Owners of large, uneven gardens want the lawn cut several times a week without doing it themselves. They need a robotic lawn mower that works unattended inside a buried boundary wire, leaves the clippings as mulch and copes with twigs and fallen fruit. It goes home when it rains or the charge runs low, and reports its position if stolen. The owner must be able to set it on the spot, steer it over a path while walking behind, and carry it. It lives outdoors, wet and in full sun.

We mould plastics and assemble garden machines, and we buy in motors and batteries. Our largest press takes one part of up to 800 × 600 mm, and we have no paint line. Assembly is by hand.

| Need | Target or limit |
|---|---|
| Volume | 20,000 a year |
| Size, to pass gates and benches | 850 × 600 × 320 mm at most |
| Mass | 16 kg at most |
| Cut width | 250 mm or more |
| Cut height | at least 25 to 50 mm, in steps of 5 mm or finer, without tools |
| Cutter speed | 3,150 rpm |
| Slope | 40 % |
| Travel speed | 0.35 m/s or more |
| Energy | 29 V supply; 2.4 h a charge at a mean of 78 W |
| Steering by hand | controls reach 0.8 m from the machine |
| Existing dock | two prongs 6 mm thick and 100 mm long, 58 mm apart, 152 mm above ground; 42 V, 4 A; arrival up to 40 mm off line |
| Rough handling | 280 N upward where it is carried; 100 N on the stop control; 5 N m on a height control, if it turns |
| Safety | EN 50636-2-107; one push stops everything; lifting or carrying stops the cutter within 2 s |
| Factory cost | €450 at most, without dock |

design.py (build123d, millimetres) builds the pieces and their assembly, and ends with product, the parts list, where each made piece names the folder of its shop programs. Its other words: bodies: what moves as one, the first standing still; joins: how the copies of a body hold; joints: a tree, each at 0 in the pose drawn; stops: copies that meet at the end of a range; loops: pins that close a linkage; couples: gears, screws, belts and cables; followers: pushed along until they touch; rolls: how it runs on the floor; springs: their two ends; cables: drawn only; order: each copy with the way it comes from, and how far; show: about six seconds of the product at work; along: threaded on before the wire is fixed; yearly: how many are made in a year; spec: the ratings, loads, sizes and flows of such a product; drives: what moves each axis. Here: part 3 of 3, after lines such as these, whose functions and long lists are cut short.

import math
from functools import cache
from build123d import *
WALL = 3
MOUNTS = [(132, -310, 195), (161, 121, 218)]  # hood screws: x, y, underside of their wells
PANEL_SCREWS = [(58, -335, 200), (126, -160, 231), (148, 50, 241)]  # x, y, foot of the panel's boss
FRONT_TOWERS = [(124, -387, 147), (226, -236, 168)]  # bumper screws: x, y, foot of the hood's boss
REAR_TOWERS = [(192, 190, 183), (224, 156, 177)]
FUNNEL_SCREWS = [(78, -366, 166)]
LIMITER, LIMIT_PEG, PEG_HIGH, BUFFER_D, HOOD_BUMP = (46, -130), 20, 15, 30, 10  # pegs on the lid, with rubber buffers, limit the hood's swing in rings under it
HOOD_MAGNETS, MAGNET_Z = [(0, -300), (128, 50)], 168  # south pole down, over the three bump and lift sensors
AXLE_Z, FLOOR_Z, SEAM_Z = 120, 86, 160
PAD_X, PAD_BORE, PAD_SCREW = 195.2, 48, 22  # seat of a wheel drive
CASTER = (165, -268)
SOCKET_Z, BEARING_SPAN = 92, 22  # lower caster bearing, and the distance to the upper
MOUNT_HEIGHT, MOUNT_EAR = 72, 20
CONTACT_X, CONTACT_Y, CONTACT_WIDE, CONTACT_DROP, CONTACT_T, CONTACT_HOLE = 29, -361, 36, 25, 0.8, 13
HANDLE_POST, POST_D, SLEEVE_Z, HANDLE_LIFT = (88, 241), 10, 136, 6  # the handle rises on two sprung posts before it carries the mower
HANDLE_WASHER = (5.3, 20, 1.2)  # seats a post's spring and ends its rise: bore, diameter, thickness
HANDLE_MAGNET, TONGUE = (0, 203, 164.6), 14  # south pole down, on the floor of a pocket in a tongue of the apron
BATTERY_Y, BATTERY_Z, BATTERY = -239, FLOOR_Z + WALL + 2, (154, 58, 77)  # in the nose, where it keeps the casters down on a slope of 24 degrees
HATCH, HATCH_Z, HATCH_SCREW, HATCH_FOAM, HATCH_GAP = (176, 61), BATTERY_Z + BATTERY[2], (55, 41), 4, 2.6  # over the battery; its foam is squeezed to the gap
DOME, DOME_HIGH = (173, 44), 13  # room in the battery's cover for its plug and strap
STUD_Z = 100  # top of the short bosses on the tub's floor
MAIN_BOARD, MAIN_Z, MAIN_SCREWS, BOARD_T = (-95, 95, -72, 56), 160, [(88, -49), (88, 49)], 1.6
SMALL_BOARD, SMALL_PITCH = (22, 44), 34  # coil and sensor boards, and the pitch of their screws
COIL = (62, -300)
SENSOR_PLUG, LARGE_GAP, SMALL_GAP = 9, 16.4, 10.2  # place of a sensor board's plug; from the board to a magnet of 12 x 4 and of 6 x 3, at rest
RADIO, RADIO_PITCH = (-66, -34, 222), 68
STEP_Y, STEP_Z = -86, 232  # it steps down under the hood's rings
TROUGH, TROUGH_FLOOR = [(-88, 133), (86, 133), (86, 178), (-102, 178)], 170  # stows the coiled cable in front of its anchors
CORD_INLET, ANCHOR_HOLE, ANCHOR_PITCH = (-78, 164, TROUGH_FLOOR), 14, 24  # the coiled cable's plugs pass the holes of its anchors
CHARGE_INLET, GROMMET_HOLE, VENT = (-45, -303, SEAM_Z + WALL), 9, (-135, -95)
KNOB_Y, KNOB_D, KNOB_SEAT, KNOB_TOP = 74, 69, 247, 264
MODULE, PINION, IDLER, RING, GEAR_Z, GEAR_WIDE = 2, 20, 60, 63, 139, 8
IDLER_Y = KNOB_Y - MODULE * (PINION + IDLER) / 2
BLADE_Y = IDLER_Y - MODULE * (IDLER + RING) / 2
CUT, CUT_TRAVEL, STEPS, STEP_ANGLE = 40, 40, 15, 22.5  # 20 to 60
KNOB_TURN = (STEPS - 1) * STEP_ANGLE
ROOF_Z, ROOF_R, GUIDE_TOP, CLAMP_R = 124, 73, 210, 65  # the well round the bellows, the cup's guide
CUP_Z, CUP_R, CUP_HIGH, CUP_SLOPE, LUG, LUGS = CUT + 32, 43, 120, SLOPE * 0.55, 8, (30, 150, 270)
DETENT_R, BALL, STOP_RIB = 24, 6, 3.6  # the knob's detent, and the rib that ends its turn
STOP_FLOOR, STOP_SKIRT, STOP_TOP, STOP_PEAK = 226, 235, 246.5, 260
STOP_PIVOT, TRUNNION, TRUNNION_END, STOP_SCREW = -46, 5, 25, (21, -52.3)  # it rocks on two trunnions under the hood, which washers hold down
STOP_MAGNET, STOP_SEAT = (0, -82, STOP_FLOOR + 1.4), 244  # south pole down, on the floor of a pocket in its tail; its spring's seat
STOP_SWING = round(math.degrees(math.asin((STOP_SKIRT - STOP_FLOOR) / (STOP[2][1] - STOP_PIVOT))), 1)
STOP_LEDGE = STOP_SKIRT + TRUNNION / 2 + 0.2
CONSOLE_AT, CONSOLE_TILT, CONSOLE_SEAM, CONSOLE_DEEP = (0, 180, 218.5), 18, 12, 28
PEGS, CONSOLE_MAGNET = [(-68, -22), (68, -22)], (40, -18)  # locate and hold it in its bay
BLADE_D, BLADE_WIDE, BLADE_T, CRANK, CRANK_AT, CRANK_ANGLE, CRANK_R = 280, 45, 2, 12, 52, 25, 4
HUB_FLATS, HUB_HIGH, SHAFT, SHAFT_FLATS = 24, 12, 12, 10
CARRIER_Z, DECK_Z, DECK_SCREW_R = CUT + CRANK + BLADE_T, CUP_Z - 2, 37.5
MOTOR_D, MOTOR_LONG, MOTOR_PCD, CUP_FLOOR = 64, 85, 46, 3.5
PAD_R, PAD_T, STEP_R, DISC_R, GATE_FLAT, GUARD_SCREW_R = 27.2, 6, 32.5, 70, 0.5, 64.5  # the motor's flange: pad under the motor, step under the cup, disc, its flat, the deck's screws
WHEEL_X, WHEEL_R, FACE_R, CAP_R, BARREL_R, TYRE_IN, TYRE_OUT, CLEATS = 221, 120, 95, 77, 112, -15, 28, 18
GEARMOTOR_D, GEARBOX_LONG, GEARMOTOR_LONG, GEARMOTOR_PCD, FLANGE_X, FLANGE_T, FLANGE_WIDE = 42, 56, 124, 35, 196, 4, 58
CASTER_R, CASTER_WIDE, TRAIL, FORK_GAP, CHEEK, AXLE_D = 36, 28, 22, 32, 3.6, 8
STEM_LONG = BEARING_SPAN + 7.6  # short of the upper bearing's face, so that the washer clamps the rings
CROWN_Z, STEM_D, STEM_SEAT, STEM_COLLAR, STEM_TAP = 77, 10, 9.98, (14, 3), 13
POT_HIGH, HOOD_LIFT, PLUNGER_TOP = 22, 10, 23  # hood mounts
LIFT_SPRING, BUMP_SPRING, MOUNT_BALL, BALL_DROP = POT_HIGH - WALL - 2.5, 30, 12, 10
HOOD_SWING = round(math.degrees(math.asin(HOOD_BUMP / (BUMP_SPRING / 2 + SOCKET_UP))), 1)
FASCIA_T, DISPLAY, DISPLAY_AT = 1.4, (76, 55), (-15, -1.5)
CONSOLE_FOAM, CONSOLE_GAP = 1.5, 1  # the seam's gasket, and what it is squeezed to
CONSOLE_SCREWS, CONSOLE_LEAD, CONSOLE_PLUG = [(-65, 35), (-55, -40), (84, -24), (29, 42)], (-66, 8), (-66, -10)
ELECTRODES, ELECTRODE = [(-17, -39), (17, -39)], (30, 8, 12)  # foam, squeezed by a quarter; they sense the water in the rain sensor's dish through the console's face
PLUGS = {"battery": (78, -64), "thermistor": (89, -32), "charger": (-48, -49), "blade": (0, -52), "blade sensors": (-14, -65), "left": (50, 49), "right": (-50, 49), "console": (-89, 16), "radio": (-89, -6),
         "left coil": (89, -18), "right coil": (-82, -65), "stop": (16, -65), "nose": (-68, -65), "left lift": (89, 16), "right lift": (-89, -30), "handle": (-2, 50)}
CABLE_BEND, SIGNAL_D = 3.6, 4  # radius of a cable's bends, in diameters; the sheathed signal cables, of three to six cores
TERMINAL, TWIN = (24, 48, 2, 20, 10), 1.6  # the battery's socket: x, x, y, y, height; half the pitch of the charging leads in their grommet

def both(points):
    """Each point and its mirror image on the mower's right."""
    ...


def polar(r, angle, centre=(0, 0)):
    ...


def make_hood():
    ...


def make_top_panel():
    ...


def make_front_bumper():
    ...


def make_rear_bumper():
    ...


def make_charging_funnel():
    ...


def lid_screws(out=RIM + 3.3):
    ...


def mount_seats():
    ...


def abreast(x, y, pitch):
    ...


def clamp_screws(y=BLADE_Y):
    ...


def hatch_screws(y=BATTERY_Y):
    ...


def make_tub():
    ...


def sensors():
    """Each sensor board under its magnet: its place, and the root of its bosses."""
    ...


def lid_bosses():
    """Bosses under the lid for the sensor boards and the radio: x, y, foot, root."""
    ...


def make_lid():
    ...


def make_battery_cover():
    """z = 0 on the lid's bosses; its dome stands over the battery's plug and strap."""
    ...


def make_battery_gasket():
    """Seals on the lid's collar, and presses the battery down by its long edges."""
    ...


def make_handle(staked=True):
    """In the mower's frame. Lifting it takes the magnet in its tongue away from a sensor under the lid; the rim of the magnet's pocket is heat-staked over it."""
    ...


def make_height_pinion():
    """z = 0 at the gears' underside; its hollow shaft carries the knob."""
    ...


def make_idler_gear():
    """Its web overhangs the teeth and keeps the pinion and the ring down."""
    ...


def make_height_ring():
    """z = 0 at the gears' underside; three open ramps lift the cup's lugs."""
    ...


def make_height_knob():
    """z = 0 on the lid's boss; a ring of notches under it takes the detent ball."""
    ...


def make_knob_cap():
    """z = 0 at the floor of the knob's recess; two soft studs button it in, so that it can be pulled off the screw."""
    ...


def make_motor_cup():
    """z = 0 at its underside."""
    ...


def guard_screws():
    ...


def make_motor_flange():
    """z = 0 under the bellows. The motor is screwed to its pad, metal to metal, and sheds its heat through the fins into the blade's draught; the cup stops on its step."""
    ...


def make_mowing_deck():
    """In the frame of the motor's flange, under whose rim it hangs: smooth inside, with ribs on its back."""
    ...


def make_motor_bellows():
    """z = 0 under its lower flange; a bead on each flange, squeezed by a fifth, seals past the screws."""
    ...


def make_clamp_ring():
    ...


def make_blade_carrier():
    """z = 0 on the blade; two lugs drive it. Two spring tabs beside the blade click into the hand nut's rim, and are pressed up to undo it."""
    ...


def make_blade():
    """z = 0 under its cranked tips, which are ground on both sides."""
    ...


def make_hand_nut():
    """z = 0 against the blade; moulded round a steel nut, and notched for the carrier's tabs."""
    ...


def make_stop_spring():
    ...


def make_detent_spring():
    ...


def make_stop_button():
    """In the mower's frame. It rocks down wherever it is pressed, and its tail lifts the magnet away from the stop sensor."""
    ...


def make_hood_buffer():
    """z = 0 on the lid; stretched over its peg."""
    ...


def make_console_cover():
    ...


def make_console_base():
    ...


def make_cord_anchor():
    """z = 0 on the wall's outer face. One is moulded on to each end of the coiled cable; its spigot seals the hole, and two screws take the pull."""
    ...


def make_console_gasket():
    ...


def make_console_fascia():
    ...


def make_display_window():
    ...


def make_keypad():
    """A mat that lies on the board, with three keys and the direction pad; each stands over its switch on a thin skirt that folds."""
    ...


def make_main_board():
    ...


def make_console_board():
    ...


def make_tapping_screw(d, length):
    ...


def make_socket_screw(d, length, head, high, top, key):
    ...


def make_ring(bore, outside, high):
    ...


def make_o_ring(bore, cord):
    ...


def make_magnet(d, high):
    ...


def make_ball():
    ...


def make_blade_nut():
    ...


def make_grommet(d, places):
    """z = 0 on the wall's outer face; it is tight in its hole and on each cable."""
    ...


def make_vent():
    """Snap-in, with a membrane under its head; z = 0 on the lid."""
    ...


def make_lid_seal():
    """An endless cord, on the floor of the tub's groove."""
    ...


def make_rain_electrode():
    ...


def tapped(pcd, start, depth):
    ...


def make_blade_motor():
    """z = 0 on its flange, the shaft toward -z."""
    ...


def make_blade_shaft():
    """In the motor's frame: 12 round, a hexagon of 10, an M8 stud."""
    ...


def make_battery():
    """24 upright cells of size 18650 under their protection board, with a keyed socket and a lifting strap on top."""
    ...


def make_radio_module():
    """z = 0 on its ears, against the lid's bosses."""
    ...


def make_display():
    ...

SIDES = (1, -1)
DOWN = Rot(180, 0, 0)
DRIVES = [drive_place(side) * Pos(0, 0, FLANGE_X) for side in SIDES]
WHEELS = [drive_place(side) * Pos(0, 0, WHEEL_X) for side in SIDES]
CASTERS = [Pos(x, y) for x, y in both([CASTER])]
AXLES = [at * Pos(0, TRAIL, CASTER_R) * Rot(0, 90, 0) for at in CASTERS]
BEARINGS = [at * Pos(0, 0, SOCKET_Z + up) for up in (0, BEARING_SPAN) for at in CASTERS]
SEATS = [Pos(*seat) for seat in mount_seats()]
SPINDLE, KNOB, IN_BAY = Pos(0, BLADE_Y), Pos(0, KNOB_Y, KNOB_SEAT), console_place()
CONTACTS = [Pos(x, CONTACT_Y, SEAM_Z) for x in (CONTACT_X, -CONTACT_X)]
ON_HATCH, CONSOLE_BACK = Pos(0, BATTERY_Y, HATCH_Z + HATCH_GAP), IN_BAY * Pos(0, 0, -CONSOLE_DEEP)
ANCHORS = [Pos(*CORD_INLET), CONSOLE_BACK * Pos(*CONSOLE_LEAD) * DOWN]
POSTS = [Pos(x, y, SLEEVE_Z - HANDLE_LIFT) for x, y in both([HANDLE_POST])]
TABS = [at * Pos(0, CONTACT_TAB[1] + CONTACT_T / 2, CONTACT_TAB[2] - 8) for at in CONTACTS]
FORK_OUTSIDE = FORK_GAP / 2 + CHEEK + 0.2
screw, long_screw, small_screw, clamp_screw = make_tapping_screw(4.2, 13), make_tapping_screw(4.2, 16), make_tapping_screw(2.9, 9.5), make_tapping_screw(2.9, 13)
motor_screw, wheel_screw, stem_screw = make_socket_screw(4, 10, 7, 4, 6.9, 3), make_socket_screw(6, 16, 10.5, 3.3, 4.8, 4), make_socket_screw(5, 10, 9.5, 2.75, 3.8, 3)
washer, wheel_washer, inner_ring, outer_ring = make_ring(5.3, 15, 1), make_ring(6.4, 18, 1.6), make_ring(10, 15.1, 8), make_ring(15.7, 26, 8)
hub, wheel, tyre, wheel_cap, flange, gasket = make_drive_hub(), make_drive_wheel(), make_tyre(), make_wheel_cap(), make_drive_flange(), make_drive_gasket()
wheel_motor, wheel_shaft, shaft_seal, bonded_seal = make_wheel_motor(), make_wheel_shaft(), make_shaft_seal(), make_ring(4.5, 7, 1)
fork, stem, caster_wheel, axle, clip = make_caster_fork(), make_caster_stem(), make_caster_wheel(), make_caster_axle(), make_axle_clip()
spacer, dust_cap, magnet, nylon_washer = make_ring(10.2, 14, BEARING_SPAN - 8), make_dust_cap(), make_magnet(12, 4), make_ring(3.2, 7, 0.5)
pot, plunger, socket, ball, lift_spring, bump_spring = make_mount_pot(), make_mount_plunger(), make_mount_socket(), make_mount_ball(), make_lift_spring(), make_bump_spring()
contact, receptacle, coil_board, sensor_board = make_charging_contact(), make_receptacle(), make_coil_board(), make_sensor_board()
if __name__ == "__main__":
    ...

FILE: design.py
    anchor, buffer, electrode, small_magnet, spindle_screw = make_cord_anchor(), make_hood_buffer(), make_rain_electrode(), make_magnet(6, 3), make_socket_screw(4, 12, 7, 4, 6.9, 3)
    handle_post, handle_washer, handle_screw = make_ring(4.3, POST_D, SEAM_Z - SLEEVE_Z + HANDLE_LIFT), make_ring(*HANDLE_WASHER), make_tapping_screw(4.2, 45)
    assembly = Compound(children=[
        make_tub(),  # Tub-1
        make_lid(),  # Lid-1
        make_lid_seal(),  # Lid seal-1
        *[Pos(x, y, SEAM_Z + WALL) * screw for x, y in lid_screws()],  # Lid screw
        Pos(*VENT, SEAM_Z + WALL) * make_vent(),  # Vent-1
        *[at * anchor for at in ANCHORS],  # Cord anchor
        *[at * Pos(x, y, WALL) * small_screw for at in ANCHORS for x, y in abreast(0, 0, ANCHOR_PITCH)],  # Anchor screw
        Pos(*CHARGE_INLET) * make_grommet(2.4, [-TWIN, TWIN]),  # Twin grommet-1
        make_handle(),  # Handle-1
        Pos(*HANDLE_MAGNET) * small_magnet,  # Handle magnet-1
        *[at * handle_post for at in POSTS],  # Handle post
        *[at * Pos(0, 0, -HANDLE_WASHER[2]) * handle_washer for at in POSTS],  # Handle washer
        *[at * Pos(0, 0, -HANDLE_WASHER[2]) * DOWN * handle_screw for at in POSTS],  # Handle screw
        *[at * contact for at in CONTACTS],  # Charging contact
        *[at * receptacle for at in TABS],  # Receptacle
        *[at * Pos(0, CONTACT_HOLE, CONTACT_T) * screw for at in CONTACTS],  # Contact screw
        Pos(0, BATTERY_Y, BATTERY_Z) * make_battery(),  # Battery-1
        ON_HATCH * Pos(0, 0, -(HATCH_GAP + HATCH_FOAM) / 2) * make_battery_gasket(),  # Battery gasket-1
        ON_HATCH * make_battery_cover(),  # Battery cover-1
        *[ON_HATCH * Pos(x, y, WALL) * screw for x, y in hatch_screws(0)],  # Cover screw
        Pos(0, 0, MAIN_Z) * make_main_board(),  # Main board-1
        *[Pos(side * COIL[0], COIL[1], STUD_Z) * Rot(0, 0, side * 90) * coil_board for side in SIDES],  # Coil board
        *[Pos(x, y, MAIN_Z + BOARD_T) * small_screw for x, y in both(MAIN_SCREWS)],  # Board screw
        *[Pos(u, v, STUD_Z + BOARD_T) * small_screw for x, y in both([COIL]) for u, v in abreast(x, y, SMALL_PITCH)],  # Board screw
        *[at * sensor_board for at, _ in sensors().values()],  # Sensor board
        Pos(*RADIO) * make_radio_module(),  # Radio module-1
        *[Pos(x, y, foot - BOARD_T) * DOWN * small_screw for x, y, foot, _ in lid_bosses()],  # Sensor screw

        *[at * wheel_motor for at in DRIVES],  # Wheel gearmotor
        *[at * wheel_shaft for at in DRIVES],  # Wheel shaft
        *[at * flange for at in DRIVES],  # Drive flange
        *[at * Pos(0, 0, -0.9) * gasket for at in DRIVES],  # Drive gasket
        *[at * Pos(0, 0, 3.8) * shaft_seal for at in DRIVES],  # Shaft seal
        *[at * Pos(*polar(GEARMOTOR_PCD / 2, a), FLANGE_T) * bonded_seal for at in DRIVES for a in range(0, 360, 90)],  # Bonded seal
        *[at * Pos(*polar(GEARMOTOR_PCD / 2, a), FLANGE_T + 1) * motor_screw for at in DRIVES for a in range(0, 360, 90)],  # Gearmotor screw, thread lock
        *[at * Pos(u * PAD_SCREW, v * PAD_SCREW, FLANGE_T) * long_screw for at in DRIVES for u in SIDES for v in SIDES],  # Flange screw
        *[at * Pos(0, 0, -HUB_HIGH) * hub for at in WHEELS],  # Drive hub
        *[at * wheel for at in WHEELS],  # Drive wheel
        *[at * tyre for at in WHEELS],  # Tyre
        *[at * wheel_cap for at in WHEELS],  # Wheel cap
        *[at * Pos(0, 0, WALL) * wheel_washer for at in WHEELS],  # Wheel washer
        *[at * Pos(0, 0, WALL + 1.6) * wheel_screw for at in WHEELS],  # Wheel screw, thread lock

        *[at * outer_ring for at in BEARINGS],  # Caster bearing outer ring
        *[at * inner_ring for at in BEARINGS],  # Caster bearing inner ring
        *[at * Pos(0, 0, 8) * spacer for at in BEARINGS[:2]],  # Bearing spacer
        *[at * Pos(0, 0, SOCKET_Z) * stem for at in CASTERS],  # Caster stem
        *[at * fork for at in CASTERS],  # Caster fork
        *[at * Pos(0, 0, 8) * washer for at in BEARINGS[2:]],  # Stem washer
        *[at * Pos(0, 0, 9) * stem_screw for at in BEARINGS[2:]],  # Stem screw, thread lock
        *[at * Pos(0, 0, SEAM_Z) * dust_cap for at in CASTERS],  # Dust cap
        *[at * caster_wheel for at in AXLES],  # Caster wheel
        *[at * Pos(0, 0, -FORK_OUTSIDE) * axle for at in AXLES],  # Caster axle
        *[at * Pos(0, 0, FORK_OUTSIDE + 0.32) * clip for at in AXLES],  # Axle clip

        Pos(0, KNOB_Y, GEAR_Z) * make_height_pinion(),  # Height pinion-1
        Pos(0, IDLER_Y, GEAR_Z) * make_idler_gear(),  # Idler gear-1
        Pos(0, IDLER_Y, GEAR_Z + 13.3) * washer,  # Idler washer-1
        Pos(0, IDLER_Y, GEAR_Z + 14.3) * screw,  # Idler screw-1
        SPINDLE * Pos(0, 0, GEAR_Z) * make_height_ring(),  # Height ring-1
        KNOB * make_height_knob(),  # Height knob-1
        KNOB * Pos(0, 0, 12) * screw,  # Knob screw-1
        Pos(0, KNOB_Y, KNOB_TOP - 1.2) * make_knob_cap(),  # Knob cap-1
        KNOB * Pos(0, 0, -1.3) * make_o_ring(16, 2),  # Knob seal-1
        KNOB * Pos(DETENT_R, 0, -14.5) * make_detent_spring(),  # Detent spring-1
        KNOB * Pos(DETENT_R, 0, -0.65) * make_ball(),  # Detent ball-1

        SPINDLE * Pos(0, 0, CUP_Z) * make_motor_cup(),  # Motor cup-1
        SPINDLE * Pos(0, 0, CUP_Z + CUP_FLOOR - 0.75) * make_o_ring(58, 2),  # Motor seal-1
        SPINDLE * Pos(0, 0, CUP_Z + CUP_FLOOR) * make_blade_motor(),  # Blade motor-1
        SPINDLE * Pos(0, 0, CUP_Z + CUP_FLOOR) * make_blade_shaft(),  # Blade shaft-1
        SPINDLE * Pos(0, 0, DECK_Z) * make_motor_flange(),  # Motor flange-1
        *[SPINDLE * Pos(*polar(MOTOR_PCD / 2, a), CUP_Z + CUP_FLOOR - PAD_T) * DOWN * spindle_screw for a in range(45, 360, 90)],  # Blade motor screw, thread lock
        SPINDLE * Pos(0, 0, DECK_Z) * make_motor_bellows(),  # Motor bellows-1
        SPINDLE * Pos(0, 0, ROOF_Z - 2 - WALL) * make_clamp_ring(),  # Clamp ring-1
        *[Pos(x, y, ROOF_Z - 2 - WALL) * DOWN * clamp_screw for x, y in clamp_screws()],  # Clamp screw
        SPINDLE * Pos(0, 0, DECK_Z) * make_mowing_deck(),  # Mowing deck-1
        *[SPINDLE * Pos(*polar(DECK_SCREW_R, a), DECK_Z - WALL) * DOWN * long_screw for a in range(0, 360, 90)],  # Cup screw
        *[SPINDLE * Pos(x, y, DECK_Z - 2 * WALL) * DOWN * screw for x, y in guard_screws()],  # Deck screw
        SPINDLE * Pos(0, 0, CARRIER_Z + WALL) * hub,  # Drive hub-3
        SPINDLE * Pos(0, 0, CARRIER_Z) * make_blade_carrier(),  # Blade carrier-1
        SPINDLE * Pos(0, 0, CUT) * make_blade(),  # Blade-1
        SPINDLE * Pos(0, 0, CUT + CRANK) * make_hand_nut(),  # Hand nut-1
        SPINDLE * Pos(0, 0, CUT + CRANK - 2.5) * DOWN * make_blade_nut(),  # Blade nut-1

        make_stop_button(),  # Stop button-1
        Pos(0, 0, STOP_FLOOR) * make_stop_spring(),  # Stop spring-1
        *[Pos(x, y, STOP_LEDGE) * washer for x, y in both([STOP_SCREW])],  # Stop washer
        *[Pos(x, y, STOP_LEDGE + 1) * screw for x, y in both([STOP_SCREW])],  # Stop screw
        Pos(*STOP_MAGNET) * small_magnet,  # Stop magnet-1

        *[at * pot for at in SEATS],  # Mount pot
        *[at * Pos(0, y, WALL) * screw for at in SEATS for y in (-MOUNT_EAR, MOUNT_EAR)],  # Mount screw
        *[at * plunger for at in SEATS],  # Mount plunger
        *[at * lift_spring for at in [seat * Pos(0, 0, 2.5) for seat in SEATS] + POSTS],  # Lift spring
        *[at * Pos(0, 0, PLUNGER_TOP) * bump_spring for at in SEATS],  # Bump spring
        *[at * Pos(0, 0, PLUNGER_TOP + BUMP_SPRING) * socket for at in SEATS],  # Mount socket
        *[at * Pos(0, 0, MOUNT_HEIGHT) * ball for at in SEATS],  # Mount ball
        make_hood(),  # Hood-1

        *[at * Pos(0, 0, MOUNT_HEIGHT + WALL) * screw for at in SEATS],  # Hood screw
        *[Pos(x, y, MAGNET_Z) * magnet for x, y in both(HOOD_MAGNETS)],  # Hood magnet
        *[Pos(x, y, STEP_Z) * buffer for x, y in both([LIMITER])],  # Hood buffer
        make_top_panel(),  # Top panel-1
        *[Pos(x, y, z - WALL) * DOWN * screw for x, y, z in both(PANEL_SCREWS)],  # Panel screw
        make_charging_funnel(),  # Charging funnel-1
        *[Pos(x, y, z - WALL) * DOWN * screw for x, y, z in both(FUNNEL_SCREWS)],  # Funnel screw
        make_front_bumper(),  # Front bumper-1
        make_rear_bumper(),  # Rear bumper-1
        *[Pos(x, y, z - WALL) * DOWN * screw for x, y, z in both(FRONT_TOWERS + REAR_TOWERS)],  # Bumper screw

        IN_BAY * make_console_cover(),  # Console cover-1
        IN_BAY * make_console_base(),  # Console base-1
        IN_BAY * make_console_fascia(),  # Console fascia-1
        IN_BAY * Pos(*DISPLAY_AT, -FASCIA_T - 1.5) * make_display_window(),  # Display window-1
        IN_BAY * Pos(*DISPLAY_AT, -CONSOLE_SEAM) * make_display(),  # Display-1
        IN_BAY * make_keypad(),  # Keypad-1
        IN_BAY * Pos(0, 0, -CONSOLE_SEAM - BOARD_T) * make_console_board(),  # Console board-1
        IN_BAY * Pos(0, 0, -CONSOLE_SEAM - (CONSOLE_GAP + CONSOLE_FOAM) / 2) * make_console_gasket(),  # Console gasket-1
        *[IN_BAY * Pos(x, y, -CONSOLE_SEAM - BOARD_T - 2.1) * nylon_washer for x, y in CONSOLE_SCREWS],  # Sealing washer
        *[IN_BAY * Pos(x, y, -CONSOLE_SEAM - BOARD_T - 2.1) * DOWN * small_screw for x, y in CONSOLE_SCREWS],  # Console screw
        *[IN_BAY * Pos(x, y, -(CONSOLE_SEAM + WALL + ELECTRODE[2]) / 2) * electrode for x, y in ELECTRODES],  # Rain electrode
        CONSOLE_BACK * Pos(*CONSOLE_MAGNET) * magnet,  # Console magnet-1
        CONSOLE_BACK * Pos(*CONSOLE_MAGNET, 4.2) * washer,  # Console striker-1
    ])


def copies(name, *numbers):
    """Copies 1 to n of a piece, or from one number to another."""
    first, last = (1, *numbers)[-2:]
    return [f"{name}-{k}" for k in range(first, last + 1)]


def made(name, material, finish, **more):
    return {name: {"folder": name.lower().replace(" ", "_"), "material": material, "finish": finish, **more}}


def bought(names, what, **more):
    return {name: {"bought": what, **more} for name in names.split("; ")}


def put(names, way=None, travel=30, **more):
    return {"put": [names] if isinstance(names, str) else names, **({"from": list(way), "travel": travel} if way else {}), **more}


def group(name, steps, way, travel):
    return [{"group": name, "steps": steps}, put("@" + name, way, travel)]


def hinge(name, on, at, axis, **more):
    return {"name": name, "type": "hinge", "on": on, "moves": name, "at": list(at), "axis": list(axis), **more}


def slide(name, on, at, axis, span, **more):
    return {**hinge(name, on, at, axis), "type": "slide", "range": list(span), **more}


def bent(d, *way):
    """Points and headings of a cable that runs straight from corner to corner and rounds each; a body's name holds for the corners after it."""
    body, corners = "chassis", []
    for entry in way:
        if isinstance(entry, str):
            body = entry
        else:
            corners.append((body, Vector(entry)))
    ways = [(b - a).normalized() for (_, a), (_, b) in zip(corners, corners[1:])]
    points = [(*corners[0], ways[0])]
    for (body, at), u, v in zip(corners[1:], ways, ways[1:]):
        r, half = CABLE_BEND * d, math.radians(u.get_angle(v)) / 2
        points += [(body, at - u * r * math.tan(half), u), (body, at + (v - u).normalized() * (r / math.cos(half) - r), (u + v).normalized()), (body, at + v * r * math.tan(half), v)]
    return points + [(*corners[-1], ways[-1])]


def cable(d, finish, points):
    return {"d": d, "finish": finish, "through": [[body, [round(v, 2) for v in at], [round(v, 3) for v in heading]] for body, at, heading in points]}


def lead(d, finish, *way):
    return cable(d, finish, bent(d, *way))


def plug(name, over, aside=0.0):
    """The last two corners of a cable that comes down from a height into its plug on the main board."""
    x, y = PLUGS[name]
    return [(x + aside, y, over), (x + aside, y, MAIN_Z + BOARD_T + 1)]


def sensor_lead(name, low, *way, over):
    """From a sensor board's plug down to a height, and on to the main board."""
    x, y, z = (sensors()[name][0] * Pos(0, SENSOR_PLUG, -1)).position
    return lead(SIGNAL_D, "grey rubber", (x, y, z), (x, y, low), *way, *plug(name, over))


UP, UNDER = (0, 0, 1), (0, 0, -1)
NORMAL = (0, math.sin(math.radians(CONSOLE_TILT)), math.cos(math.radians(CONSOLE_TILT)))
HANDS = ((1, "left", 1), (2, "right", -1))
HOOD_MOUNTS = list(zip(range(1, 5), ("front left mount", "front right mount", "rear left mount", "rear right mount"), mount_seats()))
ORANGE, PALE, DARK, BLACK = "#f26a12 plastic", "#e2e3e0 plastic", "#2e3032 plastic", "#1b1c1e plastic"
GEARMOTOR = "brushless planetary gear motor 42 mm, 29 V 25 W, 150:1, 35 rpm, 5 N m, with Hall encoder"
BLADE_MOTOR = "brushless motor 64 mm, 29 V 185 W, 3150 rpm, 0.56 N m, with Hall encoder, thermistor and sealed ball bearings"
CASTER_BEARING = "deep groove ball bearing 6000-2RS, 10 x 26 x 8"
STUD_END = CARRIER_Z + WALL + HUB_HIGH - CUP_Z - CUP_FLOOR - 28.8
MOTOR_TOP = CUP_Z + CUP_FLOOR + MOTOR_LONG
SHAFT_END = WHEEL_X + WALL - 0.1 - FLANGE_X
GEARMOTOR_SCREW, MOTOR_SCREW, WHEEL_SCREW, STEM_SCREW = (f"{name} screw, thread lock" for name in ("Gearmotor", "Blade motor", "Wheel", "Stem"))
STAINLESS = {"material": "stainless steel 304", "finish": "steel"}
INWARD = [-v for v in NORMAL]


def drive_steps(n, hand, side):
    out = (side, 0, 0)
    return [*group(f"{hand} drive", [put([f"Wheel gearmotor-{n}", f"Wheel shaft-{n}"]), put(f"Drive flange-{n}", out, 40), put(copies("Bonded seal", 4 * n - 3, 4 * n), out),
                                    put(copies(GEARMOTOR_SCREW, 4 * n - 3, 4 * n), out), put(f"Shaft seal-{n}", out), put(f"Drive gasket-{n}", (-side, 0, 0), 130)], out, 140),
            put(copies("Flange screw", 4 * n - 3, 4 * n), out)]


def wheel_steps(n, hand, side):
    out = (side, 0, 0)
    return [*group(f"{hand} drive wheel", [put(f"Drive hub-{n}"), put(f"Drive wheel-{n}", out), put(f"Tyre-{n}", out, 50)], out, 50),
            put(f"Wheel washer-{n}", out), put(f"{WHEEL_SCREW}-{n}", out, 45), put(f"Wheel cap-{n}", out, 40)]


def caster_steps(n, hand, side):
    rings = lambda k: [f"Caster bearing outer ring-{k}", f"Caster bearing inner ring-{k}"]
    return [put(rings(n), UNDER), put(f"Bearing spacer-{n}", UP, 70), put(rings(n + 2), UP, 50),
            *group(f"{hand} caster set", [put(f"Caster stem-{n}"), put(f"Caster fork-{n}", UNDER), put(f"Caster wheel-{n}", UNDER, 50), put(f"Caster axle-{n}", (-1, 0, 0), 50),
                                          put(f"Axle clip-{n}", UP, 60)], UNDER, 45),
            put(f"Stem washer-{n}", UP, 45), put(f"{STEM_SCREW}-{n}", UP, 55), put(f"Dust cap-{n}", UP)]


def battery_lead(d, finish, place, low, *way):
    """From a place in the battery's socket, down past the pack's end to a height."""
    (_, x, y0, y1, high), end = TERMINAL, (BATTERY[0] + DOME[0]) / 4
    y, z = BATTERY_Y + (y0 + y1) / 2 + place, HATCH_Z + high / 2 + 0.5
    return lead(d, finish, (x - 5.5, y, z), (end, y, z), (end, y, low), *way)


def charging_lead(side, finish, tab, *outside):
    """From a contact's receptacle through the lid's grommet, and past the battery."""
    (x, y, z), (u, v, _), aside = tab.position, CHARGE_INLET, side * TWIN
    return lead(2.4, finish, (x, y, z + 11), (x, y, z + 28), *outside, (u + aside, v, z + 28), (u + aside, v, 140 - aside), (-86 + aside, -272 + aside, 140 - aside), (-86 + aside, -150, 140),
                (-74 + aside, -118, 140), (-74 + aside, -118, 204), *plug("charger", 204, aside))


def coiled_cable():
    """From the main board up through the lid's anchor, in 34.5 turns along the trough's front, and up through the console's anchor."""
    (x, y, floor), r, quarters = CORD_INLET, 8.5, 138
    inward = [(ANCHORS[1] * Pos(0, 0, z)).position for z in (23, -4)]
    step, middle = (inward[0].X - x) / quarters, (TROUGH[0][1] + r + 3.5, floor + r + 2.5)
    turns = [("chassis", Vector(x + step * k, *polar(r, 90 * k + 90, middle)), Vector(step * 2 / math.pi, *polar(r, 90 * k + 180)).normalized()) for k in range(quarters + 1)]
    first, last = turns[0][1], turns[-1][1]
    to_coil = bent(4, *plug("console", 206)[::-1], (-80, 88, 206), (x, 96, 125), (x, y, 125), (x, y, first.Z), first)
    return cable(4, "black rubber", to_coil[:-1] + turns + bent(4, last, "console", *inward)[1:])


def console_cores():
    """The coiled cable's five cores, side by side, from its anchor to the console board's plug."""
    (x, y), (_, end), floor = CONSOLE_LEAD, CONSOLE_PLUG, WALL - CONSOLE_DEEP
    corners = [(y, floor + 1), (y, floor + 8), (y - 7.5, floor + 6), (y - 11.5, floor + 0.8), (end, floor + 0.8), (end, -CONSOLE_SEAM - BOARD_T - 1)]
    return lead(1, "grey rubber", "console", *[(IN_BAY * Pos(x, *corner)).position for corner in corners])


product = {
    "name": "Robotic lawn mower",
    "yearly": 20000,
    "pieces": {
        **made("Hood", "ASA", ORANGE), **made("Top panel", "ASA", PALE), **made("Front bumper", "PP", DARK), **made("Rear bumper", "PP", DARK), **made("Charging funnel", "PP", BLACK),
        **made("Tub", "PP-GF30", BLACK), **made("Lid", "ASA", PALE), **made("Handle", "PP-GF30", DARK, set=True), **made("Charging contact", "phosphor bronze", "nickel"),
        **made("Battery cover", "ASA", PALE), **made("Battery gasket", "foam", "black rubber"), **made("Console gasket", "foam", "black rubber"),  # the foam is closed-cell EPDM
        **made("Drive flange", "PA6-GF30", BLACK), **made("Drive gasket", "rubber EPDM", "black rubber"), **made("Drive hub", "sintered stainless steel", "steel"),
        **made("Drive wheel", "PP-GF30", "#d9d8d0 plastic"), **made("Tyre", "TPE", "black rubber"), **made("Wheel cap", "ASA", "#cfcec6 plastic"),
        **made("Caster stem", "stainless steel 303", "steel", threads=[{"male": False, "d": 5, "pitch": 0.8, "from": [0, 0, STEM_LONG], "to": [0, 0, STEM_LONG - STEM_TAP]}]),
        **made("Caster fork", "PA6-GF30", BLACK), **made("Caster wheel", "PA6", BLACK), **made("Caster axle", "stainless steel 304", "steel"),
        **made("Height pinion", "acetal (POM)", "white plastic"), **made("Idler gear", "acetal (POM)", "grey plastic"), **made("Height ring", "acetal (POM)", "white plastic"),
        **made("Height knob", "PA6-GF30", DARK), **made("Knob cap", "TPE", DARK), **made("Detent spring", "stainless steel 304", "steel"),
        **made("Motor cup", "PP-GF30", "grey plastic"), **made("Motor bellows", "rubber EPDM", "black rubber"), **made("Clamp ring", "PP-GF30", BLACK), **made("Mowing deck", "PP-GF30", DARK),
        **made("Motor flange", "aluminium A380", "aluminium"), **made("Hood buffer", "TPE", "black rubber"), **made("Cord anchor", "TPU", "black rubber"),
        **made("Blade carrier", "PA6-GF30", BLACK), **made("Blade", "steel C45", "zinc steel"), **made("Hand nut", "PA6-GF30", ORANGE),
        **made("Stop button", "ASA", "#e0231e plastic"), **made("Stop spring", "stainless steel 304", "steel"),
        **made("Mount pot", "PA6-GF30", BLACK), **made("Mount plunger", "acetal (POM)", "white plastic"), **made("Mount socket", "TPU", "black rubber"), **made("Mount ball", "PA6-GF30", BLACK),
        **made("Lift spring", "stainless steel 304", "steel"), **made("Bump spring", "stainless steel 304", "steel", flexible=True),
        **made("Console cover", "ASA", PALE), **made("Console base", "ASA", BLACK), **made("Console fascia", "PC", "#33383f plastic"), **made("Display window", "PC", "clear"),
        **made("Keypad", "silicone", "#26292d rubber"),
        **made("Main board", "FR4", "green plastic"), **made("Console board", "FR4", "green plastic"), **made("Coil board", "FR4", "green plastic"), **made("Sensor board", "FR4", "green plastic"),
        "Wheel gearmotor": {"bought": GEARMOTOR, "material": "steel", "finish": "zinc steel", "grams": 900, "threads": tapped(GEARMOTOR_PCD, 0, -8)},
        "Wheel shaft": {"bought": GEARMOTOR, "material": "steel", "finish": "steel", "grams": 40, "threads": [{"male": False, "d": 6, "pitch": 1, "from": [0, 0, SHAFT_END], "to": [0, 0, SHAFT_END - 16]}]},
        "Blade motor": {"bought": BLADE_MOTOR, "material": "steel", "finish": "aluminium", "grams": 1200, "threads": tapped(MOTOR_PCD, 45, 9)},
        "Blade shaft": {"bought": BLADE_MOTOR, "material": "steel", "finish": "steel", "grams": 90, "threads": [{"male": True, "d": 8, "pitch": 1.25, "from": [0, 0, STUD_END + 12.8], "to": [0, 0, STUD_END]}]},
        **bought("Battery", "lithium-ion battery pack 29 V 9 Ah, 261 Wh, 8S3P, with protection board and thermistor", material="plastic", finish="#3a3d42 plastic", grams=1500),
        **bought("Radio module", "GPS and cellular module 3.3 V 2 W with antennas", material="plastic", finish="black plastic", grams=30),
        **bought("Display", "graphic LCD module 160 x 128 with backlight, 3.3 V", material="glass", finish="#9aa79a plastic", grams=45),
        **bought("Lid seal", "endless sealing cord 4 mm, silicone 40 Shore A", material="silicone", finish="white rubber", grams=22),
        **bought("Vent", "snap-in pressure vent with membrane, for a 9 mm hole", material="PA6", finish="black plastic", grams=0.7),
        **bought("Bearing spacer", "round spacer M10 x 14, bore 10.2, outside 14, aluminium", material="aluminium", finish="aluminium", grams=2.7),
        **bought("Handle post", "round spacer M4 x 30, bore 4.3, outside 10, aluminium", material="aluminium", finish="aluminium", grams=5.2),
        **bought("Twin grommet", "sealing grommet for a 9 mm hole, 3 mm panel, two leads of 2.4 mm, EPDM", material="rubber", finish="black rubber", grams=0.6),
        **bought("Bonded seal", "bonded seal M4, 4.5 x 7 x 1, stainless and nitrile", **STAINLESS, grams=0.15),
        **bought("Shaft seal", "rotary shaft seal 12 x 22 x 7, type AS, nbr", material="rubber", finish="black rubber", grams=4.1),
        **bought("Receptacle", "crimp receptacle DIN 46247 for a tab of 6.3 x 0.8, 1.5 mm2, tinned", material="phosphor bronze", finish="tin", grams=0.9),
        **bought("Rain electrode", "conductive fabric-over-foam gasket 8 x 12, cut to 30, with conductive adhesive", material="foam", finish="grey rubber", grams=0.2),
        **bought("Stem washer; Idler washer; Stop washer; Console striker", "large or penny washer ISO7093 M5, 15 x 1, zinc steel", material="mild steel", finish="zinc steel", grams=1.2),
        **bought("Wheel washer", "large or penny washer ISO7093 M6, 18 x 1.6, zinc steel", material="mild steel", finish="zinc steel", grams=2.8),
        **bought("Handle washer", "large or penny washer M5, 20 x 1.2, zinc steel", material="mild steel", finish="zinc steel", grams=2.75),
        **bought("Dust cap", "tapered plug for a 27.4 mm hole, LDPE", material="LDPE", finish="black plastic", grams=1.5),
        **bought("Caster bearing outer ring", CASTER_BEARING, material="steel", finish="steel", grams=13),
        **bought("Caster bearing inner ring", CASTER_BEARING, material="steel", finish="steel", grams=6),
        **bought("Lid screw; Stop screw; Deck screw; Contact screw; Cover screw; Idler screw; Knob screw; Mount screw; Hood screw; Panel screw; Funnel screw; Bumper screw", "TAPPING 4.2x13"),
        **bought("Flange screw; Cup screw", "TAPPING 4.2x16"), **bought("Handle screw", "TAPPING 4.2x45"),
        **bought("Board screw; Sensor screw; Console screw; Anchor screw", "TAPPING 2.9x9.5"), **bought("Clamp screw", "TAPPING 2.9x13"),
        **bought(GEARMOTOR_SCREW, "ISO4762 M4x10", **STAINLESS), **bought(MOTOR_SCREW, "ISO4762 M4x12", **STAINLESS),
        **bought(WHEEL_SCREW, "ISO7380 M6x16", **STAINLESS), **bought(STEM_SCREW, "ISO7380 M5x10", **STAINLESS),
        **bought("Blade nut", "ISO4032 M8"), **bought("Axle clip", "DIN6799 7", **STAINLESS), **bought("Sealing washer", "NYLON M3"), **bought("Detent ball", "BALL 6"),
        **bought("Knob seal", "ORING 16x2"), **bought("Motor seal", "ORING 58x2"),
        **bought("Stop magnet; Handle magnet", "MAGNET 6x3"), **bought("Hood magnet; Console magnet", "MAGNET 12x4"),
    },
    "bodies": {
        "chassis": ["Tub-1"],
        **{f"{hand} wheel": [f"{p}-{n}" for p in ("Wheel shaft", "Drive hub", "Drive wheel", "Tyre", "Wheel cap", "Wheel washer", WHEEL_SCREW)] for n, hand, _ in HANDS},
        **{f"{hand} caster": [f"{p}-{n}" for p in ("Caster stem", "Caster fork", "Stem washer", STEM_SCREW, "Caster axle", "Axle clip", "Bearing spacer", "Caster bearing inner ring")] + [f"Caster bearing inner ring-{n + 2}"]
           for n, hand, _ in HANDS},
        **{f"{hand} caster wheel": [f"Caster wheel-{n}"] for n, hand, _ in HANDS},
        "knob": ["Height knob-1", "Knob screw-1", "Knob cap-1", "Height pinion-1"],
        "idler": ["Idler gear-1"],
        "ring": ["Height ring-1"],
        "detent": ["Detent ball-1"],
        "cutting height": ["Motor cup-1", "Motor seal-1", "Blade motor-1", "Motor flange-1", "Mowing deck-1", *copies(MOTOR_SCREW, 4), *copies("Cup screw", 4), *copies("Deck screw", 8)],
        "blade": ["Blade shaft-1", "Drive hub-3", "Blade carrier-1", "Blade-1", "Hand nut-1", "Blade nut-1"],
        "stop button": ["Stop button-1", "Stop magnet-1"],
        "handle": ["Handle-1", "Handle magnet-1", *copies("Handle post", 2), *copies("Handle washer", 2), *copies("Handle screw", 2)],
        "hood lift": copies("Mount plunger", 4) + copies("Bump spring", 4),
        **{mount: [f"Mount socket-{k}"] for k, mount, _ in HOOD_MOUNTS},
        "hood": ["Hood-1", "Top panel-1", "Charging funnel-1", "Front bumper-1", "Rear bumper-1", *copies("Hood magnet", 3), *copies("Mount ball", 4), *copies("Hood screw", 4), *copies("Panel screw", 6),
                 *copies("Funnel screw", 2), *copies("Bumper screw", 8)],
        "console": ["Console cover-1", "Console base-1", "Console fascia-1", "Display window-1", "Display-1", "Keypad-1", "Console board-1", "Cord anchor-2", "Console gasket-1",
                    "Console striker-1", *copies("Anchor screw", 3, 4), *copies("Rain electrode", 2), *copies("Sealing washer", 4), *copies("Console screw", 4)],
    },
    "joins": [
        *[j for n in (1, 2) for j in ([f"Tyre-{n}", f"Drive wheel-{n}", "overmould"], [f"Drive wheel-{n}", f"Drive hub-{n}", "overmould"], [f"Wheel cap-{n}", f"Drive wheel-{n}", "snap"],
                                      [f"Shaft seal-{n}", f"Drive flange-{n}", "press"], [f"Caster fork-{n}", f"Caster stem-{n}", "overmould"], [f"Axle clip-{n}", f"Caster axle-{n}", "snap"],
                                      [f"Dust cap-{n}", "Tub-1", "press"], [f"Hood buffer-{n}", "Lid-1", "press"], [f"Receptacle-{n}", f"Charging contact-{n}", "press"],
                                      [f"Rain electrode-{n}", "Console board-1", "glue"])],
        *[[magnet, "Hood-1", "glue"] for magnet in copies("Hood magnet", 3)],
        *[[ring, "Tub-1", "press"] for ring in copies("Caster bearing outer ring", 4)],
        ["Blade carrier-1", "Drive hub-3", "overmould"], ["Hand nut-1", "Blade nut-1", "overmould"], ["Knob cap-1", "Height knob-1", "snap"], ["Stop magnet-1", "Stop button-1", "glue"],
        ["Handle-1", "Handle magnet-1", "stake"], ["Vent-1", "Lid-1", "snap"], ["Twin grommet-1", "Lid-1", "press"], ["Console fascia-1", "Console cover-1", "glue"], ["Display window-1", "Console fascia-1", "glue"],
        ["Battery gasket-1", "Battery cover-1", "glue"], ["Console striker-1", "Console base-1", "glue"], ["Console magnet-1", "Lid-1", "glue"], ["Display-1", "Console board-1", "solder"],
        # the end coils of each bump spring are wound onto their spigots
        *[[f"Bump spring-{k}", f"{end}-{k}", "press"] for k, _, _ in HOOD_MOUNTS for end in ("Mount plunger", "Mount socket")],
    ],
    "joints": [
        *[hinge(f"{hand} wheel", "chassis", (side * WHEEL_X, 0, AXLE_Z), (1, 0, 0)) for _, hand, side in HANDS],
        *[hinge(f"{hand} caster", "chassis", (side * CASTER[0], CASTER[1], SOCKET_Z), UP) for _, hand, side in HANDS],
        *[hinge(f"{hand} caster wheel", f"{hand} caster", (side * CASTER[0], CASTER[1] + TRAIL, CASTER_R), (1, 0, 0)) for _, hand, side in HANDS],
        hinge("knob", "chassis", (0, KNOB_Y, KNOB_SEAT), UP, range=[-KNOB_TURN / 2, KNOB_TURN / 2], holds_by=["Detent ball-1", "Height knob-1"]),
        hinge("idler", "chassis", (0, IDLER_Y, GEAR_Z), UP),
        hinge("ring", "chassis", (0, BLADE_Y, GEAR_Z), UP),
        slide("detent", "chassis", (DETENT_R, KNOB_Y, KNOB_SEAT), UP, (-1, 0.1)),
        slide("cutting height", "chassis", (0, BLADE_Y, ROOF_Z), UP, (-CUT_TRAVEL / 2 - 0.3, CUT_TRAVEL / 2 + 0.3)),
        hinge("blade", "cutting height", (0, BLADE_Y, CUP_Z), UP),
        hinge("stop button", "chassis", (0, STOP_PIVOT, STOP_SKIRT), (-1, 0, 0), range=[0, STOP_SWING]),
        slide("handle", "chassis", (*HANDLE_POST, SEAM_Z), UP, (0, HANDLE_LIFT)),
        slide("hood lift", "chassis", mount_seats()[0], UP, (0, HOOD_LIFT)),
        *[hinge(mount, "hood lift", (x, y, z + PLUNGER_TOP + BUMP_SPRING / 2), (1, 0, 0), range=[-HOOD_SWING, HOOD_SWING], flexes=f"Bump spring-{k}") for k, mount, (x, y, z) in HOOD_MOUNTS],
        hinge("hood", "front left mount", (*MOUNTS[0][:2], MOUNTS[0][2] - BALL_DROP), (1, 0, 0), range=[-HOOD_SWING, HOOD_SWING]),
        slide("console", "chassis", CONSOLE_AT, NORMAL, (0, 90), loose=True),  # it sticks on two pegs by the magnet in its bay
    ],
    "stops": [
        *[{"joint": "knob", "at": way * KNOB_TURN / 2, "between": ["Height knob-1", "Lid-1"]} for way in SIDES],
        *[{"joint": "stop button", "at": at, "between": ["Stop button-1", "Lid-1"]} for at in (0, STOP_SWING)],
        {"joint": "handle", "at": 0, "between": ["Handle-1", "Tub-1"]}, {"joint": "handle", "at": HANDLE_LIFT, "between": ["Handle washer-1", "Tub-1"]},
        {"joint": "hood lift", "at": 0, "between": ["Mount plunger-1", "Tub-1"]}, {"joint": "hood lift", "at": HOOD_LIFT, "between": ["Mount plunger-1", "Mount pot-1"]},
        *[{"joint": "front left mount", "at": way * HOOD_SWING, "between": ["Hood-1", "Hood buffer-1"]} for way in SIDES],
    ],
    "loops": [{"between": ["hood", mount], "type": "ball", "at": [x, y, z + MOUNT_HEIGHT - BALL_DROP], "axis": [1, 0, 0]} for _, mount, (x, y, z) in HOOD_MOUNTS[1:]],
    "couples": [{"follows": "idler", "drive": "knob", "ratio": -PINION / IDLER, "between": ["Idler gear-1", "Height pinion-1"]},
                {"follows": "ring", "drive": "idler", "ratio": -IDLER / RING, "between": ["Height ring-1", "Idler gear-1"]}],
    "followers": [{"joint": "cutting height", "between": ["Motor cup-1", "Height ring-1"], "toward": -1}, {"joint": "detent", "between": ["Detent ball-1", "Height knob-1"], "toward": 1}],
    "springs": [
        {"copy": "Detent spring-1", "from": ["chassis", [DETENT_R, KNOB_Y, KNOB_SEAT - 14.5]], "to": ["detent", [DETENT_R, KNOB_Y, KNOB_SEAT - 2.8]]},
        {"copy": "Stop spring-1", "from": ["chassis", [0, 0, STOP_FLOOR]], "to": ["stop button", [0, 0, STOP_SEAT]]},
        *[{"copy": f"Lift spring-{k}", "from": ["handle", [x, y, z]], "to": ["chassis", [x, y, z + LIFT_SPRING]]} for k, (x, y, z) in enumerate((at.position for at in POSTS), 5)],
        *[{"copy": f"Lift spring-{k}", "from": ["hood lift", [x, y, z + 2.5]], "to": ["chassis", [x, y, z + POT_HIGH - WALL]]} for k, _, (x, y, z) in HOOD_MOUNTS],
        *[{"copy": f"Bump spring-{k}", "from": ["hood lift", [x, y, z + PLUNGER_TOP]], "to": [mount, [x, y, z + PLUNGER_TOP + BUMP_SPRING]]} for k, mount, (x, y, z) in HOOD_MOUNTS],
        {"copy": "Motor bellows-1", "from": ["cutting height", [0, BLADE_Y, DECK_Z]], "to": ["chassis", [0, BLADE_Y, ROOF_Z]]},
    ],
    "rolls": {"along": [0, -1, 0], "wheels": [*[[f"{hand} wheel", f"Tyre-{n}"] for n, hand, _ in HANDS], *[[f"{hand} caster wheel", f"Caster wheel-{n}"] for n, hand, _ in HANDS]]},
    "drives": [*[{"joint": f"{hand} wheel", "by": [f"Wheel gearmotor-{n}", f"Wheel shaft-{n}"], "rated": 5, "peak": 15, "speed": 210} for n, hand, _ in HANDS],
               {"joint": "blade", "by": ["Blade motor-1", "Blade shaft-1"], "rated": 0.56, "peak": 1.2, "speed": 18900}],
    # Rails on the main board. VBAT: 29 V (33.6 V full) from the battery, through an XT60 plug, leads of 2.5 mm2 and a 25 A blade fuse. VM: the motors' supply, 10 A rated and 24 A peak,
    # behind the main switch. VSYS: 29 V 0.5 A, from the battery through the on-off switch or straight from the dock at 42 V; it gives 12 V 0.5 A (gate drivers, sounder) and 3.3 V 3 A (logic, sensors, console, radio).
    # On and off: the console's OK key or the dock wakes the controller, which then holds the on-off switch; switched off, the mower draws nothing.
    # The dock's 42 V charges VBAT through the two contacts, their leads, a 6.3 A fuse, a switch that the controller closes, a diode and a step-down charger, which gives 4 A at most and ends at 33.6 V; away from the dock a bleeder keeps the contacts dead. The battery's thermistor has a two-core lead.
    # Blade motor, 7.8 A rated and 16.7 A peak at 82 %: a three-phase bridge, a Mega-Fit plug with two pins a phase and a cable of 3 x 1.5 mm2; its Hall sensors and thermistor have a six-core cable.
    # Wheel motors, 1.15 A rated and 3.5 A peak: a bridge, a Micro-Fit plug and an eight-core cable each (3 x 0.5 mm2, and the Hall sensors' lines). Shorted windings brake all three motors.
    # Stop, nose, left lift, right lift and handle sensors: a four-core cable each, whose line is held low only while the magnet is near. The stop sensor clears two latches, which brake all motors
    # and open the main switch; each of the other four clears the blade's latch. Only a new start sets them again. The hood's three sensors also tell the controller where it was bumped.
    # A tilt sensor on the board, on 3.3 V, tells the controller the slope.
    # Wire coils: a three-core cable each, to the controller's analog inputs. Radio: 3.3 V and a serial line. Console, with its rain and bay sensors: the coiled cable, with fused 3.3 V, a serial line and the OK key.
    "cables": [
        battery_lead(3.6, "red rubber", -4.4, 134, (80, -150, 134), (74.4, -100, 134), (74.4, -100, 208), *plug("battery", 208, -3.6)),
        battery_lead(3.6, "black rubber", 0, 139, (85, -150, 139), (81.6, -100, 139), (81.6, -100, 208), *plug("battery", 208, 3.6)),
        battery_lead(2.4, "grey rubber", 4.4, 144, (92, -150, 144), (90, -88, 144), (90, -88, 192), *plug("thermistor", 192)),
        charging_lead(1, "red rubber", TABS[0], (-10, -334, 192)), charging_lead(-1, "black rubber", TABS[1]),
        *[lead(5, "black rubber", (side * (FLANGE_X - GEARMOTOR_LONG), 0, AXLE_Z), (side * 53, 0, AXLE_Z), (side * 54, 88, AXLE_Z), (side * 54, 88, 204), *plug(hand, 204)) for _, hand, side in HANDS],
        lead(6.5, "black rubber", "cutting height", (-20, BLADE_Y - 12, MOTOR_TOP), (-20, BLADE_Y - 12, 178), "chassis", (20, BLADE_Y - 18, 219), (58, -86, 220), *plug("blade", 209)),
        lead(SIGNAL_D, "grey rubber", "cutting height", (16, BLADE_Y + 8, MOTOR_TOP), (16, BLADE_Y + 8, 176), (-20, BLADE_Y, 192), "chassis", (-22, BLADE_Y + 6, 219), *plug("blade sensors", 218)),
        *[lead(SIGNAL_D, "grey rubber", *[(side * (COIL[0] - 9.4), COIL[1], z) for z in (STUD_Z + BOARD_T + 1, 118)], (side * 90, -276, 118), (side * 92, -150, 118), (*riser, 118), (*riser, 192), *plug(f"{hand} coil", 192))
          for (_, hand, side), riser in zip(HANDS, ((97.5, -46), (-90, -95)))],
        # the lid's leads lie in loops
        sensor_lead("stop", 198, (58, -70, 198), (66, 22, 198), (28, 22, 198), over=198),
        sensor_lead("nose", 128, (-85, -276, 128), (-85, -150, 128), (-79, -96, 128), (-79, -96, 192), over=192),
        sensor_lead("left lift", 104, (99, 45, 104), (99, 45, 192), over=192),
        sensor_lead("right lift", 104, (-99, 34, 104), (-99, 34, 192), (-98, -6, 192), over=192),
        sensor_lead("handle", 128, (34, 90, 128), (34, 90, 192), (30, 50, 192), over=192),
        lead(SIGNAL_D, "grey rubber", *[(RADIO[0], RADIO[1] + 10, z) for z in (RADIO[2] - 11, 196)], (-16, -28, 196), (-16, 36, 196), (-50, 32, 196), *plug("radio", 196)),
        coiled_cable(), console_cores(),
    ],
    "order": [
        put("Tub-1"),
        *[step for hand in HANDS for step in caster_steps(*hand)],
        put("Height ring-1", UP, 90), put("Height pinion-1", UP, 40), put("Idler gear-1", UP, 80), put("Idler washer-1", UP), put("Idler screw-1", UP),
        *[step for hand in HANDS for step in drive_steps(*hand)],
        *group("mowing unit", [put("Motor cup-1"), put("Motor seal-1", UP, 130), put(["Blade motor-1", "Blade shaft-1"], UP, 160)], UP, 180),
        put("Motor bellows-1", UNDER, 90), put("Clamp ring-1", UNDER, 90), put(copies("Clamp screw", 8), UNDER, 60),
        put("Motor flange-1", UNDER, 50), put(copies(MOTOR_SCREW, 4), UNDER), put(copies("Cup screw", 4), UNDER), put("Mowing deck-1", UNDER, 40), put(copies("Deck screw", 8), UNDER),
        *group("carrier", [put("Drive hub-3"), put("Blade carrier-1", UNDER)], UNDER, 40), put("Blade-1", UNDER),
        *group("nut", [put("Blade nut-1"), put("Hand nut-1", UP)], UNDER, 20),
        put(copies("Coil board", 2), UP, 70), put("Main board-1", UP), put(copies("Board screw", 8), UP, 80), put("Lid seal-1", UP, 100),
        # the leads of all that the lid carries are long enough to be plugged in while it is held 140 over the tub
        *group("lid", [put("Lid-1"), put(["Vent-1", "Cord anchor-1", "Twin grommet-1", *copies("Hood buffer", 2)], UP), put(copies("Anchor screw", 2), UP, 50), put("Console magnet-1", NORMAL), put("Stop spring-1", UP),
                       *group("button", [put("Stop button-1"), put("Stop magnet-1", UP)], UP, 45), put(copies("Stop washer", 2), UP), put(copies("Stop screw", 2), UP),
                       put([*copies("Sensor board", 5), "Radio module-1"], UNDER, 80), put(copies("Sensor screw", 12), UNDER, 80)], UP, 110),
        put(copies("Lid screw", len(lid_screws())), UP),
        put("Battery-1", UP, 90), *group("hatch", [put("Battery cover-1"), put("Battery gasket-1", UNDER)], UP, 30), put(copies("Cover screw", 4), UP),
        put(["Knob seal-1", "Detent spring-1"], UP), put("Detent ball-1", UP), put("Height knob-1", UP), put("Knob screw-1", UP), put("Knob cap-1", UP),
        put(copies("Charging contact", 2), UP), put(copies("Contact screw", 2), UP), put(copies("Receptacle", 2), UP),
        *[step for hand in HANDS for step in wheel_steps(*hand)],
        put(copies("Mount plunger", 4), UP, 40), put(copies("Lift spring", 4), UP, 40), put(copies("Mount pot", 4), UP, 40), put(copies("Mount screw", 8), UP, 45),
        put(copies("Bump spring", 4), UP), put(copies("Mount socket", 4), UP),
        *group("grip", [put("Handle-1"), put("Handle magnet-1", UP)], UP, 130),
        put(copies("Handle post", 2), UNDER, 40), put(copies("Lift spring", 5, 6), UNDER), put(copies("Handle washer", 2), UNDER), put(copies("Handle screw", 2), UNDER, 50),
        {"group": "hood shell", "steps": [put("Hood-1"), put("Top panel-1", UP), put(copies("Panel screw", 6), UNDER), put(copies("Hood magnet", 3), UNDER), put("Charging funnel-1", UNDER, 90),
                                          put(copies("Funnel screw", 2), UNDER), put(["Front bumper-1", "Rear bumper-1"], UNDER, 110), put(copies("Bumper screw", 8), UNDER, 110),
                                          put(copies("Mount ball", 4), UNDER), put(copies("Hood screw", 4), UP, 40)]},
        put("@hood shell", path=[[0, 0, 22], [0, 7, 0], [0, 0, 33], [0, 17, 0], [0, 0, 140]]),  # it comes off whole: up, back past the handle, and up
        *group("console unit", [put("Console cover-1"), put("Console fascia-1", NORMAL), put("Display window-1", INWARD), put("Keypad-1", INWARD),
                                *group("console electronics", [put("Console board-1"), put(["Display-1", *copies("Rain electrode", 2)], NORMAL)], INWARD, 30),
                                *group("console back", [put("Console base-1"), put(["Cord anchor-2", "Console striker-1"], INWARD), put(copies("Anchor screw", 3, 4), INWARD), put("Console gasket-1", NORMAL)], INWARD, 30),
                                put(copies("Sealing washer", 4), INWARD), put(copies("Console screw", 4), INWARD)], NORMAL, 90),
    ],
    "show": [{"move": {"knob": -KNOB_TURN / 2}, "seconds": 0.8}, {"move": {"knob": KNOB_TURN / 2}, "seconds": 1}, {"move": {"roll": 700, "blade": 3600}, "seconds": 2.5, "steady": True},
             {"move": {"front left mount": -HOOD_SWING, "blade": 3960}, "seconds": 0.3}, {"move": {"front left mount": 0, "roll": 400, "blade": 5400, "left caster": 180, "right caster": -180}, "seconds": 1.2}, 
             {"move": {"stop button": STOP_SWING}, "seconds": 0.3}, {"move": {"stop button": 0, "handle": HANDLE_LIFT}, "seconds": 0.3}],
    "spec": {"size": [540, 730, 270], "grams": 14000, "volts": 29, "watts": 78, "run_hours": 2.4, "rpm": 3150, "use": "outdoor, wet",
             "loads": [{"on": "Handle-1", "newtons": 280, "way": list(UP)}, {"joint": "knob", "newton_metres": 5}, {"joint": "stop button", "newtons": 100}]},
}
